We want to build a CNC pipe profile cutter for pipe fabricators who still mark out saddles and branch holes by hand, cut them with a hand torch and grind the bevels. It needs five axes and an oxy-fuel torch. It takes pipe from 100A to 800A (114 to 813 mm across), up to 6 m long and 2,000 kg, laid in from above by a crane. Short pieces, down to half a metre, must lie safely at one end. The torch should lean at least 50° along the pipe and 40° across it, cut within 1 mm of the drawing, and run back over 6 m in half a minute. Cut-outs will tip up and hit the torch, and that mustn't wreck the head. Sparks and slag are constant.

Customers give it a strip of floor 10.5 m by 3 m, with 3.2 m of headroom, and that includes the operator's console wherever it can stand. Their crane lifts 5 t, so the whole machine stays under that. The supply is three-phase 220 V, 16 A. Gas comes on EN 560 M16x1.5 unions, right-hand for oxygen (6 bar) and left-hand for fuel. The torch is a standard machine torch with a 32 mm barrel. There must be an emergency stop at the console and at both ends.

We'd sell about 12 a year, and I want to build one for under €45,000 including bought parts. We're a steel fabrication shop with laser, press brake, saws and welders, plus a small machine shop. Our grinder takes 2.8 m between centres. Long milling goes outside, and we pay for every set-up.

**Design reasoning**

## What the pipe range fixes

The heaviest pipe weighs 19.6 kN. A bowed one may rest at only two places along its length, so I size for that as well as for an even load. The torch always cuts at the crown, so the lift must cover the crowns of all sizes. About 1,000 kg will travel along the bed and about 200 kg will rise and fall; both are estimates.

## Four layout choices

| Question | Chosen | Rejected | Why it loses |
|---|---|---|---|
| Turning the pipe | two rows of driven discs | chuck | the crane must thread an 813 mm pipe into jaws, and 6 m still needs supports |
| Carrying the torch | one column behind the pipe | gantry | a second rail of about 7 m on the operator's side, and a bridge in the crane's way |
| Leaning the torch | links that turn it about the cut point | wrist 320 mm above the cut | at 60°/s the carriage must follow at 320 × 1.047 = 335 mm/s; it makes 250 |
| Bed | welded hollow section | casting | a pattern over 7 m long for 12 a year breaks the price |

## A valley for 114 and 813 mm

The discs are 350 mm across on shafts 330 mm apart. Contact lies 45° from vertical on the smallest pipe and 16.5° on the largest. The largest therefore climbs out at a side push of tan 16.5° = 0.30 of its weight. Wider rows would help it, but the smallest pipe would wedge deeper. A swinging crane load can push that hard, so posts along both sides must catch the pipe. Their strength, and a height that lets arm and console pass, have to be worked out.

The rows overlap by 20 mm. They are staggered by 20 mm, so the 12 mm discs pass with 8 mm between them. Steel discs stand slag that would burn a tyre. Each row has 23: 12 at 333 mm pitch, then 11 at 200 mm, where any 400 mm piece covers two.

With the shafts 694 mm above the floor, the crowns stand at 915 and 1,658 mm. The lift takes the cut point from 885 to 1,735 mm.

Each row is 6.34 m long. Two lengths would exceed the grinder, so there are three, the longest 2,435 mm, joined by keyed couplings. Bearings stand every 1,000 mm. A bowed 800A pipe puts 19.6 / (4 cos 16.5°) = 5.1 kN on each disc that it rests on. With its centre of mass over one pair at mid-bay, those discs take double, and the moment is 10.23 × 1 / 4 = 2.56 kN m, or about 87 MPa at a keyseat in the 70 mm shaft. Fatigue at that notch has to be worked out before release. Slots under the bearings' screws let the shafts grow away from the first bearing.

## Five drives, three motor types

| Axis | Needs | Has |
|---|---|---|
| Rollers | 74 N m to start the largest pipe in 0.5 s, 84 N m for a centre of mass 10 mm off | 2.39 × 480 × 0.45 = 516 N m |
| Travel | 1,000 kg × 0.5 m/s² = 500 N, plus drag | 2.39 × 30 × 0.9 / 0.03 = 2,150 N |
| Lift | 200 kg × 9.81 = 1,960 N | 2.39 × 3 × 0.9 × 2π / 0.01 = 4,050 N |
| Lengthwise tilt | about 30 N m at 55° (estimate) | 0.64 × 100 × 0.7 = 45 N m |
| Cross tilt | about 10 N m at 45° (estimate) | 45 N m |

One pinion of 50 teeth lies between two wheels of 60, so both rows turn the same way. At module 3 the centres come to 165 mm, half the shaft spacing. Reducer and mesh together lose 0.085 + 0.117 = 0.2 mm at the pipe on reversal. The lift and both tilts have brakes.

## A head that leans about the cut

Each tilt is a double parallelogram with a 160 mm crank, its axis 320 mm above the cut point. The lengthwise tilt carries the whole cross tilt, so its links are 35 mm thick against 20 mm. Every pivot pin runs in two angular-contact bearings clamped back to back, which leaves no play there.

The torch plate sits on four magnets and two cones. A blow knocks it off, two switches report it and a lanyard catches it. A laser sensor maps the pipe's crown before the torch is lit, and the lift follows that map.

## Rails 210 mm apart, torch 990 mm out

A height error of 0.01 mm between the travel rails moves the torch 0.01 × 990 / 210 = 0.047 mm. So the bed is welded and stress-relieved, then its seats for rails, rack and bearings are milled in one outside set-up, with 7 mm of stock for the weld's bow. Fifteen jack screws level it on site.

## How each family is made

| Pieces | Material | Process |
|---|---|---|
| Bed beams, posts | S235 hollow section | sawn, welded |
| Bed webs, column, arm, carriage | S235 plate | laser, bent where needed, welded or screwed |
| Seats and pads | S235 flat bar | sawn, welded, then faced |
| Guards, console, cabinet | DC01 sheet mainly | laser, bent |
| Shafts; couplings | C45 | ground, keyseats milled; turned |
| Discs, hubs | S235 | laser; turned; rim ground after welding |
| Gears, pivot pins | 42CrMo4 | turned; gears hobbed, pins ground |
| Links, head plates; cranks | 6061-T6; 7075-T6 | milled |
| Boom, pivot post | S355 | sawn; turned |

The cranks take the stronger alloy because the heads of seven M5 screws, on a circle of only 31.5 mm, must clamp each one to its drive against 90 N m at peak. Pillow blocks, profile rails, ball screw, reducers, servos, bellows and drag chains are bought.

## Console, cables and gas

The cabinet rides on the column's back, so it needs no floor of its own. The console hangs on a 1,800 mm boom, which a bolt locks in three places. One is parked, clear of the crane. Another is straight ahead, where the console's back clears an 800A pipe by 182 mm. A boom of 1,650 mm would leave 32 mm, which can crush an arm against the turning pipe; ISO 13854 asks 120 mm, and the other 62 mm are for a bowed pipe and a console not quite square. In the third place a console turned out of square can still hang about 70 mm above a 200A pipe. So the controller turns the rollers only while the switches on bolt, boom and swivel report the console locked straight ahead and square.

Mains and gas reach the carriage through one drag chain. Its upper run hangs free over at most 3.5 m, and the chain is rated for 4 m. Dividers keep hoses from cables. Each gas passes a regulator, a valve and a flashback arrester on the slide.

## Assembly and service

1. Set the bed on timbers; fit rails, rack and tray.
2. Thread bearings and discs on the shafts and bolt the rows down.
3. Fit the roller drive, shift each row to set its mesh, then pin the bearings.
4. Add carriage, column, lift, arm and head.
5. Hang cabinet and console; run cables and hoses.

The cabinet door swings after three screws, and the console has a rear hatch.

## Check against the brief

| Target | Verdict |
|---|---|
| 100A to 800A, 6 m | met: 30 mm of lift spare below, 77 mm above; travel 6.5 m |
| 2,000 kg | not yet met: the shaft's fatigue under a bowed 800A pipe, at about 87 MPa, isn't worked out, and without side posts the crane can push the pipe off the discs |
| Half-metre pieces | not yet met: the 200 mm pitch carries them, but they can creep off it |
| Lean 50° and 40° | met: 55° and 45° |
| 6 m in 30 s | met: 6 / 0.25 = 24 s |
| Within 1 mm | not shown: the roller drive's 0.2 mm, slip, travel play and the column's bending have to be added up, then a cut tested |
| Torch survives a blow | to be tested; release is estimated at 10 N m |
| Sparks and slag | not yet met: discs are steel and bellows flame-resistant, but the travel rails lie bare |
| 10.5 × 3 × 3.2 m | met: 9.5 × 2.81 × 2.85 m with the console at its widest |
| Under 5 t | 4.3 t estimated, without the side posts and end stops; to be weighed with them |
| 220 V, 16 A | met: 4 kW of 6.1 kVA; all axes at full force and speed take about 1.9 kW at the motors, which leaves room for the drives' power factor |
| Gas unions, 32 mm torch | met: M16x1.5, two right-hand for oxygen and one left-hand for fuel; clamp bored 32 mm |
| Emergency stops | met: console, drive stand, both rear corners |
| €45,000 | not costed, which must be done before release; served by the welded bed, one outside set-up for it, standard bearings and shared motor types |

Weak spots, all still open:
- Friction alone turns the pipe and nothing measures slip. A measuring wheel on the pipe must be added.
- Nothing stops the pipe creeping lengthwise. It could walk off its discs and fall, so a stop with a roller must be clamped to the bed at each end of the pipe. The thrust on it has to be worked out.
- With both tilts at their ends the nozzle's edge clears the pipe by only 15 × 0.406 − 4 × 0.914 = 2.4 mm, so the crown map matters. Its error and the lift's lag have to be summed against that gap.
- The travel rails have scrapers but no covers; they need steel ones against slag.

The model below still lacks the side posts and the end stops. Both keep people from being crushed, so it can't be released without them.

design.py (build123d, millimetres) builds the pieces and their assembly, and ends with product, the parts list, where each made piece names the folder of its shop programs. Its other words: bodies: what moves as one, the first standing still; joins: how the copies of a body hold; joints: a tree, each at 0 in the pose drawn; holds_by: the pair that keeps a setting, or hand, or load; loose: taken away before the rest moves; stops: copies that meet at the end of a range; loops: pins that close a linkage; couples: gears, screws, belts and cables; cables: drawn only; order: each copy with the way it comes from, and how far; show: about six seconds of the product at work; slings: cloth or cord fast to two bodies; carries: the load of its use; yearly: how many are made in a year; spec: the ratings, loads, sizes and flows of such a product; turn: leaves its place by turning; drives: what moves each axis; tools: tool points with their payload; unit: two parts of one bought reducer or screw; tolerances: datums, sizes and fits that matter, by piece. Part 1 of 6:

FILE: design.py
"""Five-axis CNC pipe profile cutter, turning-roll type, size 800A, with a link head and an oxy-fuel torch."""

from contextlib import contextmanager
from math import acos, atan2, cos, degrees, dist, hypot, pi, radians, sin, sqrt, tan

from build123d import *


UP, DOWN, RIGHT, LEFT, BACK, FRONT = (0, 0, 1), (0, 0, -1), (1, 0, 0), (-1, 0, 0), (0, 1, 0), (0, -1, 0)
PITCH = {3: 0.5, 4: 0.7, 5: 0.8, 6: 1, 8: 1.25, 10: 1.5, 12: 1.75, 16: 2, 20: 2.5, 24: 3, 30: 3.5}
CLEAR = {3: 3.4, 4: 4.5, 5: 5.5, 6: 6.6, 8: 9, 10: 11, 12: 13.5, 16: 17.5}
CORE = {3: 2.5, 4: 3.3, 5: 4.2, 6: 5, 8: 6.8, 10: 8.5, 12: 10.2, 16: 14, 20: 17.5, 24: 21}
CLINCH, CLINCH_STANDOFF = {4: 5.4, 5: 6.4}, 7.1  # holes for self-clinching nuts, and for an M5 standoff
FIT = 0.05  # a sliding fit, taken off the shaft


def grid(xs, ys):
    return [(x, y) for x in xs for y in ys]


def corners(dx, dy, x=0, y=0):
    return grid((x - dx / 2, x + dx / 2), (y - dy / 2, y + dy / 2))


def polar(r, angle, x=0, y=0):
    return x + r * cos(radians(angle)), y + r * sin(radians(angle))


def bolt_circle(d, x=0, y=0, angles=(45, 135, 225, 315)):
    return [polar(d / 2, a, x, y) for a in angles]


def spaced(length, count):
    return [(k + 0.5) * length / count for k in range(count)]


# Bed. Hollow sections are width, height, wall.
BAY = 1000
STATIONS = [k * BAY for k in range(-3, 4)]
BEAM, RAIL_BEAM, UPRIGHT, POST = (100, 150, 5), (300, 150, 6), (140, 80, 5), (80, 80, 5)
BED_START, BED_END, REAR_END, MIDDLE_END = -3400, 4030, 3850, 3080
BASE_Z, DECK_Z, KERB_Z, BEAM_TOP, PAD_TOP = 100, 250, 400, 550, 615
BED_Y, SILL_Y, REAR_Y, TRACK_Y = 260, 890, 1090, 990
BED_FRONT, SILL_FACE, BED_BACK = -BED_Y - BEAM[0] / 2, SILL_Y - BEAM[0] / 2, REAR_Y + BEAM[0] / 2
BASE_L, SILL_L, MIDDLE_L = ((end - BED_START) / 2 for end in (REAR_END, BED_END, MIDDLE_END))
CUT_X, CUT_ANGLE = 3320, 40  # the platform's cut corner
CUT_L = (BED_END - CUT_X) / cos(radians(CUT_ANGLE))
CUT_Y = BED_FRONT + CUT_L * sin(radians(CUT_ANGLE))
PLATE_T, WEB_W = 5, 580
SEAT_STOCK = 7  # on the seats of rails, rack and bearings, for the bow of the welded bed
PAD, UPRIGHT_W, WEB_LAP = (UPRIGHT[0], 600, 23), UPRIGHT[0] + 2 * PLATE_T, 15
UPRIGHT_H = PAD_TOP - PAD[2] - DECK_Z
DECK_X = STATIONS[-1] + UPRIGHT_W / 2
POSTS_X = [k * BAY / 3 for k in range(-10, 10)] + [3300, 3610, 3950]
REAR_WEB_L = (REAR_END - BED_START) / 3
CHANNEL, CHANNEL_Y, CHANNEL_Z, CHANNEL_L = (100, 50, 5), 284, 425, BAY - UPRIGHT_W
LEDGE_L, MIDDLE_LEDGE_L, LEDGE_W, LEDGE_LIP, LEDGE_Z, LEDGE_NOTCH = 1850, 2150, 180, 35, 240, (110, 66)
FOOT_W, FOOT_T, FOOT_OUT, JACK_AT, ANCHOR_AT, GUSSET_T, GUSSET_X = 150, 25, 72, (16, -36), (-36, -36), 8, 64
PLATFORM_FOOT, REAR_FOOT_X = 580, -135  # along the cut corner; beside the cross members
TIMBER = (100, 300, BASE_Z - FOOT_T)
JACK_L, JACK_NUT_H = 130, 12  # a jack reaches 18 past the timbers, to level the bed and free them
NAME_BAY, NAME_PLATE, NAME_HOLES = 3, (820, 200, 2), grid((-390, 0, 390), (0,))
RATING_PLATE, RATING_HOLES, KERB_L = (440, 100, 2), corners(420, 80), SILL_FACE - CUT_Y
STOP_T, BUFFER, BUFFER_Z = 15, (40, 30), 585
TRAY_L, TRAY_W, TRAY_H, TRAY_T, HANGER_T, LID_L = 2620, 260, 75, 3, 10, 800
TRAY_Y, TRAY_END = BED_BACK + HANGER_T + TRAY_W / 2, BED_START + 3 * TRAY_L
TRAY_SCREWS, LID_SCREWS = grid((200, 1700), (40,)), grid((-700, -100), (55,))
TRAY_HANGERS_X, LID_TOP = [BED_START + k * TRAY_L + x for k in range(3) for x, _ in TRAY_SCREWS], TRAY_H + 2 * TRAY_T
TRAY_END_PLATE, TRAY_END_INSET = (TRAY_W - 14, TRAY_H - TRAY_T, TRAY_T), 25
GAS_INLETS = grid((-1950, -2050, -2200), (40,))  # two for oxygen, one for fuel: in the open tray's rear wall, far from lid and mains box
EAR_T, SENSOR_L, SENSOR_GAP = 3, 70, 2
JUNCTION_BOX, JUNCTION_AT = (220, 160, 100), (-390, 15)
MAINS_PLUG_D = 62
MAINS_PLUG_AT = (3000, 1470, MAINS_PLUG_D / 2)
STOP_BOX, STOP_BOX_X, STOP_BOX_Z = (72, 72, 50), 100, 460
STOP_BOXES_X = (BED_START + STOP_BOX_X, BED_END - STOP_BOX_X)
FRONT_STOP_AT = (-215, 690)  # on the drive stand

# Rollers
ROW_Y, SHAFT_D, BEARING_H, BEARING_BOLTS, BEARING_FOOT = 165, 70, 79.4, 210, 27  # pillow block UCP214
SHAFT_Z, INSERT_SCREW, FLOAT_SLOT = PAD_TOP + BEARING_H, 35, (13, 24, 4)  # the slots let a shaft grow in all bearings but the first
INSERT_SCREWS, BEARING_PIN, BEARING_PINS = (0, 120), (8, 40), [(-26, 122), (26, -122)]  # UC214 has two screws M12x1.5; two pins keep each block where it was set
DISC_D, DISC_T, STAGGER = 350, 12, 20
HUB_D, HUB_L, HUB_SEAT, HUB_SPIGOT, HUB_SCREW = 110, 50, 95, 94.7, 32
DISCS_X = [STATIONS[0] + x for x in spaced(4 * BAY, 12)] + [STATIONS[4] + 100 + 200 * k for k in range(11)]
SHAFT_ENDS, SHAFT_LEAD = (-3175, -1300, 730, 3165), (0.4, 3)
KEY, KEY_SEAT, KEY_TOP, KEY_SHIFT = (20, 12, 63), 27.5, 39.9, 19  # DIN 6885 key 20 x 12
COUPLING_L, COUPLING_KEY = 150, 40
GEAR_MODULE, WHEEL_TEETH, PINION_TEETH, GEAR_W, GEAR_L, GEAR_X, PINION_HUB = 3, 60, 50, 36, 66, -3165, 72
ROLLER_BACKLASH, TRAVEL_BACKLASH = 0.03, 0.1  # off each gear's teeth; with the reducer's, the pipe loses 0.2 as it reverses
STAND_X, STAND_T, STAND_W, STAND_TOP = -3200, 15, 540, 800
STAND_RIB, STAND_RIBS_Y = (STATIONS[0] - UPRIGHT_W / 2 - STAND_X - STAND_T, 320, GUSSET_T), (-230, 230)
GUARD_T, GUARD_L, GUARD_H, GUARD_BEVEL = 2, 118, 215, 55
GUARD_SCREWS, GUARD_FLOOR = (-150, 150), (GUARD_L - STAND_T - 3 * GUARD_T, STAND_W - 4, PLATE_T)
SHAFT_WAY, PINION_WAY = (d + 8 for d in (SHAFT_D, GEAR_MODULE * (PINION_TEETH + 2)))
PIPE_D, PIPE_WALL, PIPE_X, PIPE_L = 216.3, 5.8, 370, 1330
PIPE_Z = SHAFT_Z + sqrt(((DISC_D + PIPE_D) / 2) ** 2 - ROW_Y**2)

# Servo motors and reducers, by their standard flanges
SERVO_750 = dict(side=80, pilot=70, circle=90, screw=6, shaft=19, out=35, key=6, length=115, flange=8)
SERVO_750_BRAKE = dict(SERVO_750, length=152)
SERVO_200 = dict(side=60, pilot=50, circle=70, screw=5, shaft=14, out=30, key=5, length=97, flange=7)  # with its brake
WORM = dict(motor=SERVO_750, half=100, depth=130, offset=90, neck=190, pilot=110, circle=130, screw=10, shaft=35, out=100, key=10, ratio=400)
HYPOID = dict(motor=SERVO_200, half=38, depth=62, offset=32, neck=45, pilot=50, circle=70, screw=5, shaft=30, out=24, flange=40, ratio=100)
FLANGE_PIN, *FLANGE_SCREWS = bolt_circle(31.5, angles=range(0, 360, 45))  # its output flange, ISO 9409-1 size 31.5
PLANETARY = dict(motor=SERVO_750, side=90, depth=130, pilot=80, circle=100, screw=6, shaft=22, out=54, key=6, ratio=30)
KEY_RISE = {5: 2, 6: 2.5, 10: 3}  # how far a DIN 6885 key stands out of its shaft

# Travel
GUIDE_35 = dict(w=34, h=29, pitch=80, screw=8, sink=(14, 12), block=(70, 112, 55), under=7.5, holes=50, deep=12)
GUIDE_25 = dict(w=23, h=22, pitch=60, screw=6, sink=(11, 9), block=(48, 84, 40), under=5.5, holes=35, deep=8)
RAILS_Y, RAIL_START, RAIL_LENGTHS = (TRACK_Y - 105, TRACK_Y + 105), -3380, (4000, 3360)  # the two rails' joints are staggered
STRIP, DATUM_H = (sum(RAIL_LENGTHS) / 4, 60, 15), 4  # rails and rack lie against a milled shoulder
RAIL_Z = BEAM_TOP + STRIP[2]
RACK_MODULE, RACK_TEETH, RACK_W, RACK_H, RACK_START, RACK_SCREWS, TRAVEL_TEETH = 2, 384, 25, 24, -3260, 12, 30
RACK_L, RACK_SEAT_H, RACK_OVER, PINION_R = RACK_TEETH * RACK_MODULE * pi, 49, 3.5, RACK_MODULE * TRAVEL_TEETH / 2
RACK_LENGTHS = 3
RACK_HOLES = grid(spaced(RACK_LENGTHS * RACK_L, RACK_LENGTHS * RACK_SCREWS), (0,))
TRAVEL_PINION, TRAVEL_HUB = (24, 38), 46  # width of the teeth, and over the hub
COLUMN_X, TRAVEL = 575, (-3010, 3490)
CARRIAGE_X, CARRIAGE_Y, CARRIAGE_T = (-350, 500), (730, 1295), 24
CARRIAGE_Z = RAIL_Z + GUIDE_35["block"][2]
BLOCKS_AT, TOOLING_HOLES = grid((-230, 230), RAILS_Y), grid((-250, 250), (790, 1210))
PINION_AT = (420, BED_BACK + RACK_OVER + RACK_W - RACK_MODULE + PINION_R)
DRIVE_PLATE, DRIVE_SCREWS, DRIVE_SLOT = (120, 180, 12), (80, 148), 15
PINION_GUARD_H, PINION_GUARD_Y, PINION_GUARD_SCREWS = 64, (-22, 60), (-10, 45)
STRIKER, STRIKER_INSET, TRAVEL_TRIP = (80, 60, 50), 20, 10
STRIKERS_X = (CARRIAGE_X[0] + STRIKER_INSET + STRIKER[0] / 2, CARRIAGE_X[1] - STRIKER_INSET - STRIKER[0] / 2)  # they meet the buffers 30 past the range
STRIKER_SCREWS = [p for x in STRIKERS_X for p in corners(50, 32, x, TRACK_Y)]
TRAVEL_SENSORS, DOG = [(385, 938), (435, 938), (410, 1042)], (100, 20, 30)
LONG_CHAIN = dict(w=110, h=64, radius=200, link=100, fixed=1700, moving=2050, screws=50, feet=(-1, 1), divider=-5)
MAINS_LANE, ROLLER_LANE, STOP_LANE = -37, -23, -12  # across the long chain
CHAIN_Y, CHAIN_BRACKET_W, CHAIN_BRACKET_SCREWS, ANCHOR_T = 1350, 120, (-40, 40), 10
CHAIN_Z = TRAY_T + ANCHOR_T + LONG_CHAIN["h"] / 2 + LONG_CHAIN["radius"]
LOWER_RUN, UPPER_RUN = CHAIN_Z - LONG_CHAIN["radius"], CHAIN_Z + LONG_CHAIN["radius"]
CHAIN_TOP = UPPER_RUN + LONG_CHAIN["h"] / 2
CHAIN_FIXED_X = COLUMN_X - LONG_CHAIN["moving"] + LONG_CHAIN["fixed"]

# Column and lift
COLUMN_W, FACE_Y, FACE_T, COLUMN_BACK, COLUMN_TOP = 580, 745, 12, 1250, 2840
FOOT_Z = CARRIAGE_Z + CARRIAGE_T
COLUMN_Z = FOOT_Z + CARRIAGE_T
COLUMN_BOLTS, COLUMN_DOWELS, SPRING_PIN = grid((-322, 322), (775, 920, 1060, 1220)), [(-322, 845), (322, 1140)], (12, 45)
RIB_W, RIB_D, RIB_T = COLUMN_W - 2 * PLATE_T - 2, COLUMN_BACK - PLATE_T - FACE_Y - FACE_T, 8
RIB_Y, RIBS_Z = FACE_Y + FACE_T + RIB_D / 2, (1300, 1890, 2122, COLUMN_TOP - RIB_T)
CAP_SCREWS = corners(RIB_W - 50, RIB_D - 50)
LIFT, LIFT_RAIL_X, LIFT_RAIL_Z, LIFT_RAIL_L, LIFT_BAR = (-345, 505), 195, 1010, 1440, (40, 58)
SCREW_Y = FACE_Y - LIFT_BAR[1]
SLIDE_Y = SCREW_Y - GUIDE_25["block"][2]
SLIDE_W, SLIDE_T, SLIDE_Z, SLIDE_H = 480, 19, 1390, 540
LIFT_BLOCKS = grid((-LIFT_RAIL_X, LIFT_RAIL_X), (60, SLIDE_H - 60))
SCREW_D, SCREW_LEAD, JOURNAL_D, NUT_D, NUT_FLANGE = 32, 10, 25, 50, 14
SCREW_END = dict(shaft=20, key=6)
SUPPORT_PAD, FIXED_Z, FIXED_L, FLOATING_Z, FLOATING_L = (130, 60, 10), 2470, 42, 1270, 30  # BK25 and BF25
FIXED_BOLTS, FLOATING_BOLTS, SUPPORT_GRIP, SUPPORT_COLLAR = corners(85, 22), grid((-42.5, 42.5), (0,)), 59, 9
NUT_BRACKET, NUT_Z, NUT_BOLTS_X = (240, 80, 40), 1820, (-105, -55, 55, 105)
NUT_SCREWS = bolt_circle(65, angles=(-45, 0, 45, 135, 180, 225))  # DIN 69051 flange
LUG, LUG_X, LIFT_TRIP, LIFT_OVER = (70, 85, 20), 85, 5, 15
LUGS_Z = (NUT_Z + LIFT[0] - LIFT_OVER - BUFFER[1] - LUG[2], NUT_Z + NUT_BRACKET[2] + LIFT[1] + LIFT_OVER + BUFFER[1])
LIFT_SENSORS = [(-LUG_X, NUT_Z + LIFT[0] - LIFT_TRIP), (-LUG_X, NUT_Z + NUT_BRACKET[2] + LIFT[1] + LIFT_TRIP), (LUG_X, NUT_Z + LIFT[1])]
LIFT_SENSOR_Y = SLIDE_Y + NUT_BRACKET[1] + SENSOR_GAP + SENSOR_L
BELT_PITCH, BELT_W, BELT_CENTRES, PULLEY_TEETH, PULLEY_Z, PULLEY_HUB = 5, 20, 196.3, (24, 72), 2522, 12
SHELF_Z, MOTOR_PLATE, MOTOR_PLATE_SCREWS = 2510, (190, 120, 10), (160, 70)
LIFT_MOTOR_Y = SCREW_Y + BELT_CENTRES
BELLOWS_Y, BELLOWS_D, FOLD, FRAME_T, BELLOWS_FOOT, STIFFENERS_Z = 608, 134, 16, 3, 700, (2130, 2450)
FRAME_SCREWS = grid((-150, 0, 150), (SLIDE_Y - SLIDE_T / 2 - BELLOWS_Y,))
UPPER_BELLOWS, LOWER_BELLOWS = COLUMN_TOP - SLIDE_Z - SLIDE_H - 2 * PLATE_T, SLIDE_Z - PLATE_T - BELLOWS_FOOT
CHEEK_T, CUFF_T, CUFF_OUT = 2, 5, 16
CHEEK_SCREWS, CHEEK_LIFT = corners(400, 160), SLIDE_Y - SLIDE_T - BELLOWS_Y - CHEEK_T
BELLOWS_SCREWS = corners(COLUMN_W + CUFF_OUT, 90, y=BELLOWS_D / 2)
SHORT_CHAIN = dict(w=150, h=50, radius=100, link=60, fixed=300, moving=420, screws=100, feet=(-1, -1), divider=8)
SHORT_CHAIN_X, SHORT_CHAIN_Z = -380, 2405
SIDE_BOX, SIDE_BOX_AT = (300, 300, 130), (955, 920)
CABLE_PORT, PORT_D, GLAND_D = (0, 1775), 70, 32  # from the cabinet into the column

# Head: each tilt is a double parallelogram about the cut point
CUT_Z, LINK_H, CRANK_R, EAR, IDLER_X = 1230, 320, 160, 65, -80
LEVER_T, MOUNT_T, SPACER_T, FLANGE_SEAT = 25, 20, 1, 3


def stage(reach, front, output, link):
    """A tilt's range, the thicknesses of its output and its links, and the rear faces of its four layers, from the torch's axis."""
    w = front + output + SPACER_T + link
    return dict(reach=reach, front=front, output=output, link=link, output_w=front + output, link_w=w, lever_w=w + SPACER_T + LEVER_T, mount_w=w + 2 * SPACER_T + LEVER_T + MOUNT_T)


TILT_A, TILT_B = stage(45, 25, 16, MOUNT_T), stage(55, 185, 20, 35)  # B carries the whole of A, so its links are the thicker
PIVOT, PIVOT_LIP, EYE_R, LINK_HALF, BOSS_R, CRANK_HUB_R = (15, 32, 9), 28, 21, 12, 14, 25  # two bearings 7002 back to back in each pivot
PIVOT_SEAT = PIVOT[1] - 0.02  # H7 on this size is 32 K7
LINK_EYES = [(0, 0), (0, LINK_H), (IDLER_X, LINK_H)]
PIN_D, PIN_BORE, PIN_HEAD, PIN_SEAT, SPACER_D = PIVOT[0] - 0.01, 8.5, (20, 4), 4, 21
TILT_STOP, TILT_SENSOR = (12.5, 18, 8), (IDLER_X, LINK_H + 48)
CRADLE_SCREWS, CRADLE_DOWELS, CRADLE_JOINT, DOWEL, FLANGE_DOWEL = (212, 260, 308), (236, 284), (198, 322), (6, 20), (5, 12)
GAUGE, GAUGE_Z, GAUGE_SCREWS = (44, 25, 20), LINK_H - 58, grid((-18.5, 18.5), (8,))  # laser sensor for the pipe's height
TORCH_D, STANDOFF, TORCH_TOP = 32, 15, 222
SEAT_D, SEAT_T, MAGNET, MAGNETS = 90, 5, (20, 5), bolt_circle(60)  # breakaway mount, open on all sides
SEAT_PINS, CONE_OUT, CONE_HOLE, SEAT_SENSORS, SEAT_SENSOR_L = grid((0,), (-36, 36)), 2.5, 7.1, grid((-36, 36), (0,)), 30
CLAMP_T, CLAMP_HALF, CLAMP_SCREW_Y, CLAMP_LUG, SLIT = 24, 22, -30, 12, 2
LANYARD_CLAMP, LANYARD_LINK = (17, 13), (40, CRANK_R + 26)
HOSE_D, TAIL_D, GAS_BORE = 13, 7, 5  # ISO 3821 hose of 6.3 bore, and the tails that it goes on
NIPPLES = bolt_circle(20, angles=(60, 180, 300))
ARM_W, ARM_Z, ARM_H, ARM_RISE, ARM_FLANGE_H, ARM_FLANGE_T = 300, 1405, 245, 330, 395, 24
ARM_FRONT, ARM_BACK = TILT_B["mount_w"], SLIDE_Y - SLIDE_T - ARM_FLANGE_T
ARM_BOLTS = grid((-110, 110), (60, 180, 300))
ARM_BAR, ARM_COVER_T = (ARM_W - 2 * PLATE_T, 25), 5
BAR_PROUD, BAR_DOWEL = 2, 100  # the front bars stand out of the arm, to be faced after welding
ARM_BARS_Z, BAR_SCREWS, COVER_SCREWS_X = (28, ARM_H - ARM_COVER_T - ARM_BAR[1] / 2), (-125, 125), (-70, 70)
COVER_L = ARM_BACK - ARM_FRONT
COVER_SCREWS, ARM_GLAND = corners(2 * COVER_SCREWS_X[1], COVER_L - ARM_BAR[1]), (-118, 87)
HEAD_SCREWS, HEAD_DOWELS = (grid(xs, [ARM_Z - CUT_Z + z for z in ARM_BARS_Z]) for xs in (BAR_SCREWS, (BAR_DOWEL,)))
PANEL_X, PANEL_Z, PANEL_H, PANEL_T, PANEL_SCREWS = (-465, 150), 1745, 285, 6, grid((-120, 0, 120), (30,))
PANEL_Y = ARM_BACK - PANEL_T
SHORT_CHAIN_Y = PANEL_Y + SHORT_CHAIN["radius"] - SHORT_CHAIN["h"] / 2
CHAIN_LUG_Y = PANEL_Y + 2 * SHORT_CHAIN["radius"]
GAS_X, VALVE_Z, VALVE_PORT, REGULATOR_Y = (-85, 0, 85), 1860, 22, 410
VALVE_SCREWS, REGULATOR_SCREWS = grid((-24, 24), (0,)), grid((-33, 33), (0,))
EYE_Y, EYE_Z, HOSE_CLAMPS_Z, HOSE_LANES = ARM_FRONT + 4, 1880, (1200, 1650), (6, 21, 36)  # the hoses' supports
TERMINAL_BOX, TERMINAL_AT = (130, 110, 70), (-220, 205)

# Console on its swing arm
SWING_AT, SWING_Z, SWING_H, SWING_L, SWING_ANGLE, SWING = (375, 1100), 1925, 200, 1800, -51, (-41, 60)
SWING_PLATE, SWING_PLATE_Z, SWING_BOLTS = (240, 240, 15), 2010, corners(190, 110, 0, 15)
SWING_GAP = SWING_AT[0] - COLUMN_W / 2 - 2 * SWING_PLATE[2]
HOUSING_D, BUSH, POST_D, POST_BORE, BOOM_Z, BOOM_OVER, COLLAR_T = 92, (50, 60, 40, 72, 5), 60, 30, 2390, 45, 20
JOURNAL, BUSH_SEAT, BOOM_HOLE = BUSH[0] - 0.1, BUSH[1] - 0.06, 25
AHEAD, PARKED = -90 - SWING_ANGLE, 55  # straight ahead the console hangs in front of the largest pipe; parked, it leaves the bed to the crane
LOCK_R, LOCK_ANGLE, LOCK_D, LOCK_STROKE, LOCK_NOSE, LOCK_BODY = 100, -15, 16, 15, (30, 20), (50, 80)
LOCK_AT, LOCK_SLOTS, SWING_SENSOR = polar(LOCK_R, LOCK_ANGLE), [LOCK_ANGLE - swing for swing in (PARKED, 0, AHEAD)], polar(95, -95)
SECTOR_T, SECTOR_Z, TOP_RIB_Z = 12, SWING_Z + SWING_H + BUSH[4] + SENSOR_GAP, SWING_Z + SWING_H + BUSH[4] - LOCK_NOSE[1]
SWIVEL_H, SWIVEL_FOOT, SWIVEL_PEG, SWIVEL_SENSOR_R = 30, (180, 8), (45, 8), 98
SWIVEL_SCREWS = bolt_circle(160, angles=range(0, 360, 90))
COLLAR_SCREWS, COLLAR_Z = (10, -35), SWING_Z - BUSH[4] - 1 - COLLAR_T
CONSOLE_W, CONSOLE_D, CONSOLE_H, CONSOLE_Z, SKIN = 600, 220, 670, 1100, 2
FACET_Z, FACET_W, FACET_D, ROOF_T = 335, 80, 50, 8
TITLE_PLATE, TITLE_Z, TITLE_SCREWS = (380, 32, 2), 649, grid((-178, 178), (0,))
INNER_X, INNER_Y = CONSOLE_W / 2 - SKIN, CONSOLE_D / 2 - SKIN
DROP_FLANGE, DROP_SCREWS = (140, 12), bolt_circle(110)
SCREEN_Z, BEZEL, SCREEN, PC_BODY, PC_SCREWS = 492, (356, 276, 8), (304, 228), (320, 244, 55), corners(340, 200)
BUTTON_PANEL, BUTTON_Z, BUTTON_D = (520, 210, 2), 222, 22.3  # IEC 60947-5-1 cut-outs
BUTTON_SCREWS = grid((-248, 0, 248), (-95, 95))
BLACK_BUTTONS = [polar(36, a, x, -35) for x in (-110, 90) for a in (0, 90, 180, 270)] + grid((-10,), (-20, -65)) + grid((-205,), (-15, -62))
GREEN_BUTTONS, RED_BUTTONS, SELECTORS, STOP_AT = [(-205, 58)], [(-165, 58), (160, -68)], grid((-70, 0, 70, 160), (58,)), (203, -25)
HATCH, HATCH_Z = (500, 560), 330
HATCH_SCREWS = grid((-238, 238), (-260, 0, 260))
DESK_Z, DESK_OUT, DESK_SLOPE, DESK_LIP = 52, 140, 12, 65
DESK_GAP = SKIN * sin(radians(DESK_SLOPE))
KEYBOARD, KEYBOARD_SCREWS = (440, 105, 14), grid((-190, 190), (0,))
HANDLE_Z, HANDLE_L, HANDLE_Y, RELEASE_AT = 290, 250, 30, (-10, 125)
FLOOR_HOLE, FLOOR_HOLE_AT = 12, (0, 20)  # for the keyboard's lead; the console has no vents, as its skin sheds the 40 W

# Drive cabinet
CABINET_W, CABINET_D, CABINET_H, CABINET_Z, CABINET_LIP = 500, 280, 1050, 1305, 33
CABINET_BAR, CABINET_STUDS, STUD_L = (440, 40, 12), corners(380, 800), 15
CABINET_Y = COLUMN_BACK + CABINET_BAR[2]
CHASSIS, DOOR_GAP, DOOR_OVER, DOOR_RIM, GASKET = (430, 860, 5), 4, 7, 20, (12, 6)
DOOR_Z, DOOR_SCREWS, HINGES_Y = CABINET_D + DOOR_GAP, grid((-236,), (-420, 0, 420)), (-400, 0, 400)
HINGE_T, HINGE_PIN, HINGE_DOOR_SCREWS, HINGE_SIDE_SCREWS = 4, (15, 12), grid((-12,), (-18, 18)), grid((-18, 18), (-48,))
CHASSIS_Z = SKIN + STUD_L + CHASSIS[2]
BIG_DRIVE, SMALL_DRIVE, CONTROLLER, FILTER = (70, 160, 170), (45, 160, 135), (170, 120, 60), (60, 150, 80)
BIG_DRIVES_AT, SMALL_DRIVES_AT, CONTROLLER_AT, FILTER_AT = grid((-160, -70, 20), (240,)), grid((100, 165), (240,)), (-105, 0), (-165, -260)
SERVO_DRIVES = dict(zip("ZRXBA", [(spot, BIG_DRIVE) for spot in BIG_DRIVES_AT] + [(spot, SMALL_DRIVE) for spot in SMALL_DRIVES_AT]))
SOCKETS = ("mains", "safety", "bus", "motor")
HEAD_TERMINALS, HEAD_TERMINALS_AT = (36, 36, 50), (40, 95)
DIN_AT, DIN_L, DIN_SCREWS = (45, -260), 340, grid((-162, 162), (0,))
DIN_UNITS = {
    "Interface relay": (-144, (6.2, 80, 94)), "Circuit breaker": (-112, (54, 85, 72)), "Contactor": (-58, (45, 80, 90)), "Safety relay": (-18, (23, 100, 115)),
    "Power supply": (32, (60, 125, 115)), "Fuse terminals": (82, (38, 70, 55)), "Terminal strip": (128, (52, 55, 45)),
}
BOARD, BOARD_AT, BOARD_HOLES, BOARD_LIFT = (174, 90, 1.6), (127, 0), grid((-82, -31.5, 34.5, 82), (-40, 40)), 10
BOARD_INLET, BOARD_CHANNELS, BOARD_TERMINALS = -71, range(-40, 71, 22), 38
FAN_AT, VENT_AT, FAN_SCREWS, SWITCH_AT = (80, -410), (0, 430), corners(105, 105), (-470, 150)
GLAND_OUT, EARTH_BAR, EARTH_AT, TOOTHED_T = 110, (24, 60, 14), (-100, -380), 0.6
CABINET_GLANDS = grid((-150, 0, 150), (GLAND_OUT - CABINET_D / 2,))
CABINET_EARTH, DOOR_EARTH, COLUMN_EARTH, BED_EARTH, CONSOLE_EARTH = (-45, -485), (190, -300), (60, 720), (250, 440), (190, 0)


# ---------------------------------------------------------------- sketches and features


def at(origin, z=UP, x=None):
    """A place whose z axis points along z."""
    return Plane(origin, x_dir=x or (BACK if z in (RIGHT, LEFT) else RIGHT), z_dir=z).location


def outline(points, plane=Plane.XY):
    """A polygon; a corner (x, y, r) is rounded."""
    with BuildSketch() as sketch:
        with BuildLine():
            Polyline(*[p[:2] for p in points], close=True)
        make_face()
        for p in points:
            if len(p) > 2:
                fillet(sketch.vertices().sort_by_distance((p[0], p[1], 0))[0], p[2])
    face = sketch.sketch.face()
    return plane * (face if face.normal_at().Z > 0 else -face)


def panel(w, h, r=0, x=0, y=0, plane=Plane.XY):
    """A rectangle about x, y with corners of radius r."""
    return outline([(x + i * w / 2, y + j * h / 2, *([r] if r else [])) for i, j in ((-1, -1), (1, -1), (1, 1), (-1, 1))], plane)


def wrapped(*circles):
    """The outline of a band round circles (x, y, r), given anticlockwise."""
    pairs = list(zip(circles, circles[1:] + circles[:1]))
    normals = [degrees(atan2(b[1] - a[1], b[0] - a[0]) - acos((a[2] - b[2]) / dist(a[:2], b[:2]))) for a, b in pairs]
    with BuildSketch() as sketch:
        with BuildLine():
            for (a, b), n, after in zip(pairs, normals, normals[1:] + normals[:1]):
                Line(polar(a[2], n, *a[:2]), polar(b[2], n, *b[:2]))
                ThreePointArc(*[polar(b[2], n + k * ((after - n) % 360) / 2, *b[:2]) for k in range(3)])
        make_face()
    return sketch.sketch


def folded(points, t, r, plane=Plane.XY):
    """The section of a bent sheet: its outside runs anticlockwise through the points; r is the inside radius."""
    ways = [(Vector(b) - Vector(a)).normalized() for a, b in zip(points, points[1:])]
    normals = [Vector(-w.Y, w.X) for w in ways]
    inside = [Vector(p) + (m + n) * (t / (1 + m.dot(n))) for p, m, n in zip(points, normals[:1] + normals, normals + normals[-1:])]
    inside = [(p.X, p.Y) for p in reversed(inside)]
    return outline([points[0], *[(*p, r + t) for p in points[1:-1]], points[-1], inside[0], *[(*p, r) for p in inside[1:-1]], inside[-1]], plane)


def hollow(section, plane=Plane.XY):
    """A hollow section to EN 10219."""
    w, h, wall = section
    with BuildSketch() as sketch:
        RectangleRounded(w, h, 2 * wall)
        RectangleRounded(w - 2 * wall, h - 2 * wall, wall, mode=Mode.SUBTRACT)
    return plane * sketch.sketch


def involute(module, teeth, backlash):
    """A spur gear of 20 degrees with a tooth on +x."""
    pitch = module * teeth / 2
    base, root, tip = pitch * cos(radians(20)), pitch - 1.25 * module, pitch + module
    roll = lambda r: degrees(tan(acos(min(base / r, 1))) - acos(min(base / r, 1)))
    half = lambda r: 90 / teeth - degrees(backlash / 2 / pitch) + roll(pitch) - roll(r)
    low, edges = max(base, root), []
    for a in (k * 360 / teeth for k in range(teeth)):
        for side in (-1, 1):
            edges.append(Edge.make_three_point_arc(*[polar(r, a + side * half(r)) for r in (low, pitch, tip)]))
            if low > root:
                edges.append(Edge.make_line(*[polar(r, a + side * half(low)) for r in (root, low)]))
        edges.append(Edge.make_three_point_arc(*[polar(tip, a + k * half(tip)) for k in (-1, 0, 1)]))
        edges.append(Edge.make_three_point_arc(*[polar(root, a + turn) for turn in (half(low), 180 / teeth, 360 / teeth - half(low))]))
    return Face(Wire(edges))


def block(x0, x1, y0, y1, z0, z1, mode=Mode.ADD):
    with Locations(((x0 + x1) / 2, (y0 + y1) / 2, (z0 + z1) / 2)):
        Box(abs(x1 - x0), abs(y1 - y0), abs(z1 - z0), mode=mode)


def boss(d, z0, z1, points=((0, 0),), face=Location(), mode=Mode.ADD):
    with Locations(*[face * Pos(x, y, (z0 + z1) / 2) for x, y in points]):
        Cylinder(d / 2, abs(z1 - z0), mode=mode)


def holes(d, points=((0, 0),), face=Location(), depth=None):
    """Holes into a face: to a depth, or right through."""
    boss(d, -(depth or 3000), 0 if depth else 3000, points, face, Mode.SUBTRACT)


def tapped(d, points, face, depth):
    """Blind threads, drilled three pitches deeper."""
    holes(d, points, face, depth)
    holes(CORE[d], points, face, depth + 3 * PITCH[d])


def counterbored(d, points, face):
    """Sunk seats for ISO 4762 screws."""
    holes(CLEAR[d], points, face)
    holes({5: 10, 6: 11, 8: 15}[d], points, face, d + 1)


def window(w, h, r, x=0, y=0, plane=Plane.XY, depth=40):
    extrude(panel(w, h, r, x, y, plane), depth, both=True, mode=Mode.SUBTRACT)


def slots(d, length, points, angle=90, plane=Plane.XY, depth=40, both=True):
    with BuildSketch() as sketch:
        with Locations(*points):
            SlotOverall(length, d, rotation=angle)
    extrude(plane * sketch.sketch, depth, both=both, mode=Mode.SUBTRACT)


def hexagon(across, z0, z1, mode=Mode.ADD):
    extrude(outline([polar(across / sqrt(3), 60 * k) for k in range(6)], Plane.XY.offset(z0)), z1 - z0, mode=mode)


def turned(*profile, mode=Mode.ADD):
    """A profile of (diameter, z) revolved about z."""
    revolve(outline([(d / 2, *rest) for d, *rest in profile], Plane.XZ), Axis.Z, mode=mode)


def bore(d, length, lead=0.5):
    """A through bore with a lead-in at each mouth."""
    turned((0, 0), (d + 2 * lead, 0), (d, lead), (d, length - lead), (d + 2 * lead, length), (0, length), mode=Mode.SUBTRACT)


def keyway_top(unit):
    return unit["shaft"] / 2 + KEY_RISE[unit["key"]] + 0.3


def keyway(w, top, length):
    block(0, top, -w / 2, w / 2, 0, length, Mode.SUBTRACT)


def beam(section, length, start=0, end=0):
    """A hollow section along x. Its length is that of its -y face; start and end are mitres that shorten the +y face."""
    w, h, _ = section
    with BuildPart() as part:
        extrude(hollow(section, Plane.YZ), length)
        if start or end:
            plan = [(0, -w / 2), (length, -w / 2), (length - 2 * w * tan(radians(end)), 1.5 * w), (2 * w * tan(radians(start)), 1.5 * w)]
            extrude(outline(plan), h, both=True, mode=Mode.INTERSECT)
    return part.part


def plate(size, r=0, *patterns):
    """A rectangular plate on z = 0 with patterns (diameter, points) of through holes."""
    with BuildPart() as part:
        extrude(panel(size[0], size[1], r), size[2])
        for d, points in patterns:
            holes(d, points)
    return part.part


def gusset(w, h):
    with BuildPart() as part:
        extrude(outline([(0, 0), (w, 0), (w, 15), (15, h), (0, h)]), GUSSET_T)
    return part.part


def box_screws(size):
    """Where the two ears of a housing are screwed down."""
    return grid((0,), (-size[1] / 2 - 8, size[1] / 2 + 8))


def shifted(points, x=0, y=0):
    return [(u + x, v + y) for u, v in points]


def from_below(points):
    """Points as the underside sees them."""
    return [(x, -y) for x, y in points]


UNDERSIDE = at((0, 0, 0), DOWN)


# ---------------------------------------------------------------- bed


def make_base_beam():
    return beam(BEAM, BASE_L)  # long beams are two lengths, butt-welded


def make_front_beam():
    return beam(BEAM, CUT_X - BED_START - BASE_L, end=CUT_ANGLE / 2)


def make_middle_beam():
    return beam(BEAM, MIDDLE_L)


def make_sill_beam():
    return beam(BEAM, SILL_L)


def make_corner_beam():
    return beam(BEAM, CUT_L, CUT_ANGLE / 2, 45 - CUT_ANGLE / 2)


def make_end_beam():
    return beam(BEAM, KERB_L, 45 - CUT_ANGLE / 2)


def make_short_cross_member():
    return beam(BEAM, 2 * BED_Y - BEAM[0])


def make_long_cross_member():
    return beam(BEAM, SILL_Y - BED_Y - BEAM[0])


def make_tie_beam():
    return beam(BEAM, SILL_Y - BED_Y - POST[1])


def make_long_kerb():
    return beam(BEAM, BED_END - DECK_X, end=45)


def make_end_kerb():
    with BuildPart() as part:
        add(beam(BEAM, KERB_L, 45))
        holes(5, RATING_HOLES, at((KERB_L / 2, -BEAM[0] / 2, 0), FRONT), BEAM[2])
    return part.part


def make_rating_plate():
    return plate(RATING_PLATE, 5, (CLEAR[5], RATING_HOLES))


def make_rail_beam():
    with BuildPart() as part:
        extrude(hollow(RAIL_BEAM, Plane.YZ), SILL_L)
        for x in (STOP_BOX_X, SILL_L - STOP_BOX_X):
            holes(5, box_screws(STOP_BOX), at((x, RAIL_BEAM[0] / 2, STOP_BOX_Z - (KERB_Z + BEAM_TOP) / 2), BACK, UP), RAIL_BEAM[2])
        holes(5, face=at((SILL_L - BED_EARTH[0], RAIL_BEAM[0] / 2, BED_EARTH[1] - (KERB_Z + BEAM_TOP) / 2), BACK), depth=RAIL_BEAM[2])
    return part.part


def make_beam_post():
    return beam(POST, KERB_Z - DECK_Z)


def make_rear_web():
    return plate((REAR_WEB_L, KERB_Z - DECK_Z, GUSSET_T))


def make_upright_post():
    return beam(UPRIGHT, UPRIGHT_H)


def make_upright_web():
    return plate((WEB_W, UPRIGHT_H + WEB_LAP, PLATE_T))


def make_bearing_pad():
    bolts = [(0, row + bolt) for row, bolt in corners(2 * ROW_Y, BEARING_BOLTS)]
    return plate(PAD, 0, (20, bolts), (BEARING_PIN[0], shifted(BEARING_PINS, y=-ROW_Y) + shifted(BEARING_PINS, y=ROW_Y)))


def side_member(points):
    h, w, wall = CHANNEL
    with BuildPart() as part:
        extrude(panel(CHANNEL_L, h), w)
        block(-CHANNEL_L, CHANNEL_L, wall - h / 2, h / 2 - wall, wall, w, Mode.SUBTRACT)
        if points:
            holes(5, points)
    return part.part


def make_side_member():
    return side_member([])


def make_name_plate_member():
    return side_member(NAME_HOLES)


def make_name_plate():
    with BuildPart() as part:
        extrude(panel(*NAME_PLATE[:2], 5, y=-40), NAME_PLATE[2])
        holes(CLEAR[5], NAME_HOLES)
    return part.part


def ledge(length, feet):
    """Notched over each foot, for the jack's spanner and the anchor's drill."""
    with BuildPart() as part:
        extrude(folded([(0, 0), (-LEDGE_W, 0), (-LEDGE_W, -LEDGE_LIP)], PLATE_T, 6, Plane.YZ), length / 2, both=True)
        for x in feet:
            window(LEDGE_NOTCH[0], 2 * LEDGE_NOTCH[1], 10, x)
    return part.part


def make_ledge():
    return ledge(LEDGE_L, (0,))


def make_middle_ledge():
    return ledge(MIDDLE_LEDGE_L, (-BAY, 0, BAY))


def make_ledge_gusset():
    return gusset(150, 110)


def make_foot_gusset():
    return gusset(FOOT_OUT - 7, 110)


def foot(under):
    with BuildPart() as part:
        extrude(panel(FOOT_W, under + FOOT_OUT, 6, y=(under - FOOT_OUT) / 2), FOOT_T)
        holes(24, [JACK_AT])
        holes(18, [ANCHOR_AT])  # for an M16 floor anchor
    return part.part


def make_front_foot():
    return foot(BEAM[0])


def make_rear_foot():
    return foot(BED_BACK - SILL_FACE)


def make_deck_plate():
    inset = 6
    with BuildPart() as part:
        extrude(outline([(0, BED_FRONT + inset), (CUT_X - DECK_X - 2, BED_FRONT + inset), (BED_END - DECK_X - inset, CUT_Y + 3), (BED_END - DECK_X - inset, SILL_FACE), (0, SILL_FACE)]), PLATE_T)
    return part.part


def make_bed_end_plate():
    return plate((BED_BACK - BED_FRONT, BEAM[1], PLATE_T), 10)


def make_sill_cap():
    return plate((*BEAM[:2], PLATE_T), 10)


def make_stop_plate():
    w, h, top = RAIL_BEAM[0] / 2, RAIL_BEAM[1], BUFFER_Z - KERB_Z + 25
    with BuildPart() as part:
        extrude(outline([(-w, 0, 10), (w, 0, 10), (w, h, 10), (70, h), (40, top, 10), (-40, top, 10), (-70, h), (-w, h, 10)]), STOP_T)
        holes(8, [(0, BUFFER_Z - KERB_Z)])
    return part.part


def rail_holes(guide, length):
    return spaced(length, round(length / guide["pitch"]))


def make_rail_strip():
    length, w, h = STRIP
    with BuildPart() as part:
        add(plate(STRIP, 0, (8, [(x - length / 2, 0) for x in rail_holes(GUIDE_35, length)])))
        block(-length / 2, length / 2, -w / 2, -GUIDE_35["w"] / 2, h, h + DATUM_H)
    return part.part


def make_rack_seat():
    with BuildPart() as part:
        add(seat_bar(RACK_L, RACK_W, RACK_SEAT_H, 6, spaced(RACK_L, RACK_SCREWS)))
        block(0, RACK_L, -RACK_W / 2, RACK_OVER - RACK_W / 2, RACK_SEAT_H, RACK_SEAT_H + DATUM_H)
    return part.part


def seat_bar(length, w, h, screw, xs):
    """A bar with a machined top and a row of blind threads."""
    with BuildPart() as part:
        extrude(panel(length, w, x=length / 2), h)
        tapped(screw, grid(xs, (0,)), Pos(0, 0, h), 2 * screw + 2)
    return part.part


def make_switch_dog():
    return plate(DOG)


def make_tray_hanger():
    return plate((60, 200, HANGER_T), 5, (8, [(0, -80)]))


def make_floor_tray():
    w = TRAY_W / 2
    with BuildPart() as part:
        extrude(folded([(-w, TRAY_H), (-w, 0), (w, 0), (w, TRAY_H)], TRAY_T, 3, Plane.YZ), TRAY_L)
        holes(CLEAR[10], TRAY_SCREWS, at((0, -w, 0), FRONT), TRAY_T)
        holes(CLINCH[5], LID_SCREWS, at((TRAY_L, w - TRAY_T, 0), FRONT), TRAY_T)
        holes(16.5, GAS_INLETS, at((TRAY_L, w - TRAY_T, 0), FRONT), TRAY_T)
    return part.part


def make_chain_anchor():
    return plate((60, LONG_CHAIN["w"] - 10, ANCHOR_T), 5, (6, chain_screws(LONG_CHAIN)))


def make_tray_end():
    return plate(TRAY_END_PLATE)


def make_tray_lid():
    w, top = TRAY_W / 2, LID_TOP
    with BuildPart() as part:
        extrude(folded([(w + TRAY_T, 35), (w + TRAY_T, top), (-w - TRAY_T - 1, top), (-w - TRAY_T - 1, 35)], TRAY_T, 3, Plane.YZ), -LID_L)
        holes(CLEAR[5], LID_SCREWS, at((0, w, 0), FRONT), TRAY_T)
        holes(CLINCH[5], shifted(box_screws(JUNCTION_BOX), *JUNCTION_AT))
    return part.part


def make_timber_block():
    return plate(TIMBER)


# ---------------------------------------------------------------- rollers


def make_roller_disc():
    with BuildPart() as part:
        boss(DISC_D, 0, DISC_T)
        holes(HUB_SEAT)
    return part.part


def make_disc_hub():
    seat = HUB_SPIGOT
    with BuildPart() as part:
        turned((0, 0), (seat - 2, 0), (seat, 1), (seat, DISC_T), (HUB_D, DISC_T), (HUB_D, HUB_L - 2), (HUB_D - 4, HUB_L), (0, HUB_L))
        bore(SHAFT_D, HUB_L, 1)
        keyway(KEY[0], KEY_TOP, HUB_L)
        holes(10, face=at((HUB_D / 2, 0, HUB_SCREW), RIGHT), depth=HUB_D / 2)
    return part.part


def key_places():
    """The middle of each key along the bed: gear wheel, couplings and discs."""
    return sorted([GEAR_X + GEAR_L / 2, *(x + side * COUPLING_KEY for x in SHAFT_ENDS[1:3] for side in (-1, 1)), *(x + KEY_SHIFT for x in DISCS_X)])


def keyseats(k):
    """The keys of one shaft length, from its driven end."""
    start, end = SHAFT_ENDS[k:k + 2]
    return [x - start for x in key_places() if start < x < end]


def float_slots(k):
    start, end = SHAFT_ENDS[k:k + 2]
    return [x + INSERT_SCREW - start for x in STATIONS[1:] if start < x < end]


def shaft_profile(k):
    """(diameter, z), with a lead-in at each end."""
    d, length, (ease, lead) = SHAFT_D - FIT, SHAFT_ENDS[k + 1] - SHAFT_ENDS[k], SHAFT_LEAD
    return [(d - 2 * ease, 0), (d, lead), (d, length - lead), (d - 2 * ease, length)]


def shaft(k):
    profile = shaft_profile(k)
    with BuildPart() as part:
        turned((0, 0), *profile, (0, profile[-1][1]))
        slots(KEY[0], KEY[2] + 0.2, grid((0,), keyseats(k)), plane=Plane.YZ.offset(KEY_SEAT), both=False)
        slots(*FLOAT_SLOT[:2], grid((0,), float_slots(k)), plane=Plane.YZ.offset(SHAFT_D / 2 - FLOAT_SLOT[2]), both=False)
    return part.part


def make_drive_shaft():
    return shaft(0)


def make_middle_shaft():
    return shaft(1)


def make_end_shaft():
    return shaft(2)


def make_shaft_coupling():
    with BuildPart() as part:
        turned((0, 0), (HUB_D - 4, 0), (HUB_D, 2), (HUB_D, COUPLING_L - 2), (HUB_D - 4, COUPLING_L), (0, COUPLING_L))
        bore(SHAFT_D, COUPLING_L, 1)
        keyway(KEY[0], KEY_TOP, COUPLING_L)
        holes(10, grid((0,), (-COUPLING_KEY, COUPLING_KEY)), at((HUB_D / 2, 0, COUPLING_L / 2), RIGHT), HUB_D / 2)
    return part.part


def gear(module, teeth, backlash, width, length, hub, shaft_d, key, key_top, screw):
    with BuildPart() as part:
        extrude(involute(module, teeth, backlash), width, dir=UP)
        turned((0, width), (hub, width), (hub, length - 1), (hub - 2, length), (0, length))
        bore(shaft_d, length)
        keyway(key, key_top, length)
        holes(screw, face=at((hub / 2, 0, (width + length) / 2), RIGHT), depth=hub / 2)
    return part.part


def make_roller_wheel():
    return gear(GEAR_MODULE, WHEEL_TEETH, ROLLER_BACKLASH, GEAR_W, GEAR_L, HUB_D, SHAFT_D, KEY[0], KEY_TOP, 10)


def make_roller_pinion():
    return gear(GEAR_MODULE, PINION_TEETH, ROLLER_BACKLASH, GEAR_W, GEAR_L, PINION_HUB, WORM["shaft"], WORM["key"], keyway_top(WORM), 10)


def make_travel_pinion():
    return gear(RACK_MODULE, TRAVEL_TEETH, TRAVEL_BACKLASH, *TRAVEL_PINION, TRAVEL_HUB, PLANETARY["shaft"], PLANETARY["key"], keyway_top(PLANETARY), 5)


def guard_line(grow, foot):
    """Over the top of the drive stand, from one side to the other."""
    w, bevel = STAND_W / 2 + grow, GUARD_BEVEL + grow * (2 - sqrt(2))
    return [(w, foot), (w, grow - bevel), (w - bevel, grow), (bevel - w, grow), (-w, grow - bevel), (-w, foot)]


def make_drive_stand():
    line, axis = guard_line(0, DECK_Z - STAND_TOP), (0, SHAFT_Z - STAND_TOP)
    with BuildPart() as part:
        extrude(outline([line[0], *[(*p, 10) for p in line[1:-1]], line[-1]]), STAND_T)
        window(380, 200, 40, y=-370)
        holes(WORM["pilot"], [axis])
        holes(CLEAR[WORM["screw"]], bolt_circle(WORM["circle"], *axis))
        tapped(5, grid(GUARD_SCREWS, (0,)), at((0, 0, STAND_T / 2), BACK), 10)
        holes(5, shifted(box_screws(STOP_BOX), FRONT_STOP_AT[0], FRONT_STOP_AT[1] - STAND_TOP))
    return part.part


def make_stand_rib():
    return plate(STAND_RIB)


def make_gear_guard():
    with BuildPart() as part:
        extrude(folded(guard_line(GUARD_T, -GUARD_H), GUARD_T, 2), GUARD_L)
        holes(CLEAR[5], grid(GUARD_SCREWS, (0,)), at((0, GUARD_T, STAND_T / 2), BACK), GUARD_T)
    return part.part


def make_guard_floor():
    """Its upstand shuts the guard's slots under the shafts; the pinion goes on through the middle notch."""
    (length, width, t), rise = GUARD_FLOOR, SHAFT_Z - STAND_TOP + GUARD_H
    top = at((length / 2, 0, rise), RIGHT)
    with BuildPart() as part:
        extrude(folded([(-length / 2, 0), (length / 2, 0), (length / 2, rise)], t, 6, Plane.XZ), width / 2, both=True)
        holes(SHAFT_WAY, grid((-ROW_Y, ROW_Y), (0,)), top, t)
        holes(PINION_WAY, face=top, depth=t)
    return part.part


def make_guard_face():
    line = guard_line(0, -GUARD_H)
    with BuildPart() as part:
        extrude(outline([line[0], *[(*p, 4) for p in line[1:-1]], line[-1]]), GUARD_T)
        slots(SHAFT_WAY, SHAFT_WAY + GUARD_H, grid((-ROW_Y, ROW_Y), (SHAFT_Z - STAND_TOP - GUARD_H / 2,)))
    return part.part


# ---------------------------------------------------------------- carriage and column


def block_screws(guide, centres):
    return [p for centre in centres for p in corners(guide["holes"], guide["holes"], *centre)]

def make_carriage_plate():
    (x0, x1), (y0, y1) = CARRIAGE_X, CARRIAGE_Y
    with BuildPart() as part:
        extrude(outline([(x0, y0, 15), (-x0, y0, 15), (x1, SILL_FACE, 15), (x1, y1, 15), (x0, y1, 15)]), CARRIAGE_T)
        window(100, 104, 8, *PINION_AT)
        slots(CLEAR[8], DRIVE_SLOT, corners(*DRIVE_SCREWS, *PINION_AT))  # they set the pinion's mesh
        counterbored(8, block_screws(GUIDE_35, BLOCKS_AT) + STRIKER_SCREWS, Pos(0, 0, CARRIAGE_T))
        holes(16, COLUMN_BOLTS)
        holes(CLEAR[8], TOOLING_HOLES)
        holes(12, TRAVEL_SENSORS)
        holes(SPRING_PIN[0], COLUMN_DOWELS)
        tapped(8, grid(CHAIN_BRACKET_SCREWS, (0,)), at((0, y1, CARRIAGE_T / 2), BACK), 16)
    return part.part


def make_travel_motor_plate():
    w, _, t = DRIVE_PLATE
    with BuildPart() as part:
        add(plate(DRIVE_PLATE, 8, (PLANETARY["pilot"], [(0, 0)]), (CLEAR[6], bolt_circle(PLANETARY["circle"])), (8, corners(*DRIVE_SCREWS))))
        for way in (LEFT, RIGHT):
            tapped(5, [(-y, 0) for y in PINION_GUARD_SCREWS], at((way[0] * w / 2, 0, t / 2), way), 10)
    return part.part


def make_pinion_guard():
    w, h, (front, back) = DRIVE_PLATE[0] / 2 + GUARD_T, PINION_GUARD_H, PINION_GUARD_Y
    with BuildPart() as part:
        extrude(folded([(-w, h - 1), (-w, 0), (w, 0), (w, h - 1)], GUARD_T, 2, Plane.XZ.offset(-back)), back - front)
        extrude(folded([(0, 0), (back + 8, 0), (back + 8, h - DRIVE_PLATE[2] - 2)], GUARD_T, 2, Plane.YZ), w - 6, both=True)
        holes(CLEAR[5], grid(PINION_GUARD_SCREWS, (h - DRIVE_PLATE[2] / 2,)), at((0, 0, 0), RIGHT))
    return part.part


def make_striker():
    with BuildPart() as part:
        extrude(panel(*STRIKER[:2]), STRIKER[2])
        tapped(8, shifted(STRIKER_SCREWS[:4], -STRIKERS_X[0], -TRACK_Y), Pos(0, 0, STRIKER[2]), 16)
    return part.part


def chain_screws(chain):
    return grid((0,), (-chain["screws"] / 2, chain["screws"] / 2))


def make_chain_bracket():
    rise, out = FOOT_Z - CHAIN_TOP, CHAIN_Y - CARRIAGE_Y[1]
    with BuildPart() as part:
        extrude(folded([(0, rise), (0, 0), (out + 50, 0)], RIB_T, 10, Plane.YZ), CHAIN_BRACKET_W / 2, both=True)
        holes(CLEAR[8], grid(CHAIN_BRACKET_SCREWS, (rise - CARRIAGE_T / 2,)), at((0, 0, 0), FRONT))
        holes(6, shifted(chain_screws(LONG_CHAIN), y=out))
    return part.part


def make_column_foot():
    with BuildPart() as part:
        extrude(panel(-2 * CARRIAGE_X[0], COLUMN_BACK - FACE_Y + 25, 15, y=(FACE_Y + COLUMN_BACK) / 2), CARRIAGE_T)
        window(320, 300, 50, y=RIB_Y)
        holes(CLEAR[16], COLUMN_BOLTS)
        holes(SPRING_PIN[0], COLUMN_DOWELS)
    return part.part


def make_column_face():
    with BuildPart() as part:
        extrude(panel(COLUMN_W, COLUMN_TOP - COLUMN_Z, y=(COLUMN_TOP - COLUMN_Z) / 2), FACE_T)
        window(140, 70, 15, y=PULLEY_Z + 25 - COLUMN_Z)  # for the belt
        holes(12, shifted(LIFT_SENSORS, y=-COLUMN_Z))
        slots(14, 36, [(x, z - COLUMN_Z) for x, _ in FLOATING_BOLTS for z in (FIXED_Z, FLOATING_Z)])  # room for the tips of the supports' screws
    return part.part


def make_column_shell():
    w, d = COLUMN_W / 2, COLUMN_BACK - FACE_Y - FACE_T
    with BuildPart() as part:
        extrude(folded([(w, 0), (w, d), (-w, d), (-w, 0)], PLATE_T, 6), COLUMN_TOP - COLUMN_Z)
        holes(PORT_D, [CABLE_PORT], at((0, 0, -COLUMN_Z), FRONT))
        holes(5, [COLUMN_EARTH], at((0, 0, -COLUMN_Z), FRONT))
        holes(5, shifted(box_screws(SIDE_BOX), *SIDE_BOX_AT), at((w, -FACE_Y - FACE_T, -COLUMN_Z), RIGHT), PLATE_T)
    return part.part


def rib_outline():
    return outline([(-RIB_W / 2, -RIB_D / 2), (RIB_W / 2, -RIB_D / 2), (RIB_W / 2, RIB_D / 2, 15), (-RIB_W / 2, RIB_D / 2, 15)])


def make_column_rib():
    with BuildPart() as part:
        extrude(rib_outline(), RIB_T)
        window(RIB_W - 100, RIB_D - 100, 50)
        holes(5, CAP_SCREWS)
    return part.part


def make_motor_shelf():
    with BuildPart() as part:
        extrude(rib_outline(), RIB_T)
        window(120, 150, 10, y=LIFT_MOTOR_Y - RIB_Y + 10)
        window(400, 160, 40, y=120)
        holes(8, corners(*MOTOR_PLATE_SCREWS, y=LIFT_MOTOR_Y - RIB_Y))
    return part.part


def make_lift_motor_plate():
    with BuildPart() as part:
        extrude(panel(*MOTOR_PLATE[:2], 8), MOTOR_PLATE[2])
        holes(SERVO_750["pilot"])
        holes(SERVO_750["screw"], bolt_circle(SERVO_750["circle"]))
        slots(CLEAR[8], 22, corners(*MOTOR_PLATE_SCREWS))  # they tension the belt
    return part.part


def make_column_cap():
    with BuildPart() as part:
        extrude(panel(COLUMN_W, COLUMN_BACK - FACE_Y, 10, y=(FACE_Y + COLUMN_BACK) / 2 - RIB_Y), FRAME_T)
        holes(CLEAR[5], CAP_SCREWS)
    return part.part


def make_lift_rail_bar():
    return seat_bar(LIFT_RAIL_L, *LIFT_BAR, 6, rail_holes(GUIDE_25, LIFT_RAIL_L))


def make_fixed_support_pad():
    return plate(SUPPORT_PAD, 0, (10, FIXED_BOLTS))


def make_floating_support_pad():
    return plate(SUPPORT_PAD, 0, (10, FLOATING_BOLTS))


def make_buffer_lug():
    return plate(LUG, 0, (8, [(0, LUG[1] / 2 - LIFT_BAR[1])]))


def make_bellows_end_plate():
    return plate((COLUMN_W + 2 * CUFF_OUT, FACE_Y - BELLOWS_Y, PLATE_T), 2, (4, shifted(BELLOWS_SCREWS, y=(BELLOWS_Y - FACE_Y) / 2)))


def make_chain_lug():
    return plate((2 * (-SHORT_CHAIN_X - COLUMN_W / 2), 80, RIB_T), 0, (6, [(y, x) for x, y in chain_screws(SHORT_CHAIN)]))


def make_cabinet_bar():
    return plate(CABINET_BAR, 0, (8, [(x, 0) for x, y in CABINET_STUDS if y > 0]))


def make_swing_pad():
    return plate((SWING_PLATE[0] + 10, SWING_PLATE[1] + 10, SWING_PLATE[2]), 12, (12, SWING_BOLTS))


# ---------------------------------------------------------------- slide and arm


def make_slide_plate():
    with BuildPart() as part:
        extrude(panel(SLIDE_W, SLIDE_H, 5, y=SLIDE_H / 2), SLIDE_T)
        window(150, 240, 30, y=195)
        holes(CLEAR[6], block_screws(GUIDE_25, LIFT_BLOCKS))
        holes(CLEAR[10], grid(NUT_BOLTS_X, (NUT_Z + NUT_BRACKET[2] / 2 - SLIDE_Z,)))
        holes(12, shifted(ARM_BOLTS, y=ARM_Z - SLIDE_Z))
        tapped(5, CHEEK_SCREWS, Pos(0, SLIDE_H / 2, SLIDE_T), 10)
        for face in (at((0, 0, SLIDE_T / 2), FRONT), at((0, SLIDE_H, SLIDE_T / 2), BACK)):
            tapped(5, [(x, 0) for x, _ in FRAME_SCREWS], face, 10)
    return part.part


def make_nut_bracket():
    w, d, h = NUT_BRACKET
    with BuildPart() as part:
        extrude(panel(w, d, 3, y=SLIDE_Y - SCREW_Y + d / 2), h)
        holes(NUT_D)
        tapped(8, NUT_SCREWS, Pos(0, 0, h), 16)
        tapped(10, grid(NUT_BOLTS_X, (h / 2,)), at((0, SLIDE_Y - SCREW_Y, 0), FRONT), 20)
    return part.part


def make_slide_cheek():
    w = COLUMN_W / 2
    with BuildPart() as part:
        extrude(folded([(ARM_W / 2 + 2, 0), (w, 0), (w, BELLOWS_D)], CHEEK_T, 2), SLIDE_H / 2 - 1, both=True)
        holes(CLEAR[5], [p for p in CHEEK_SCREWS if p[0] > 0], at((0, 0, 0), FRONT))
    return part.part
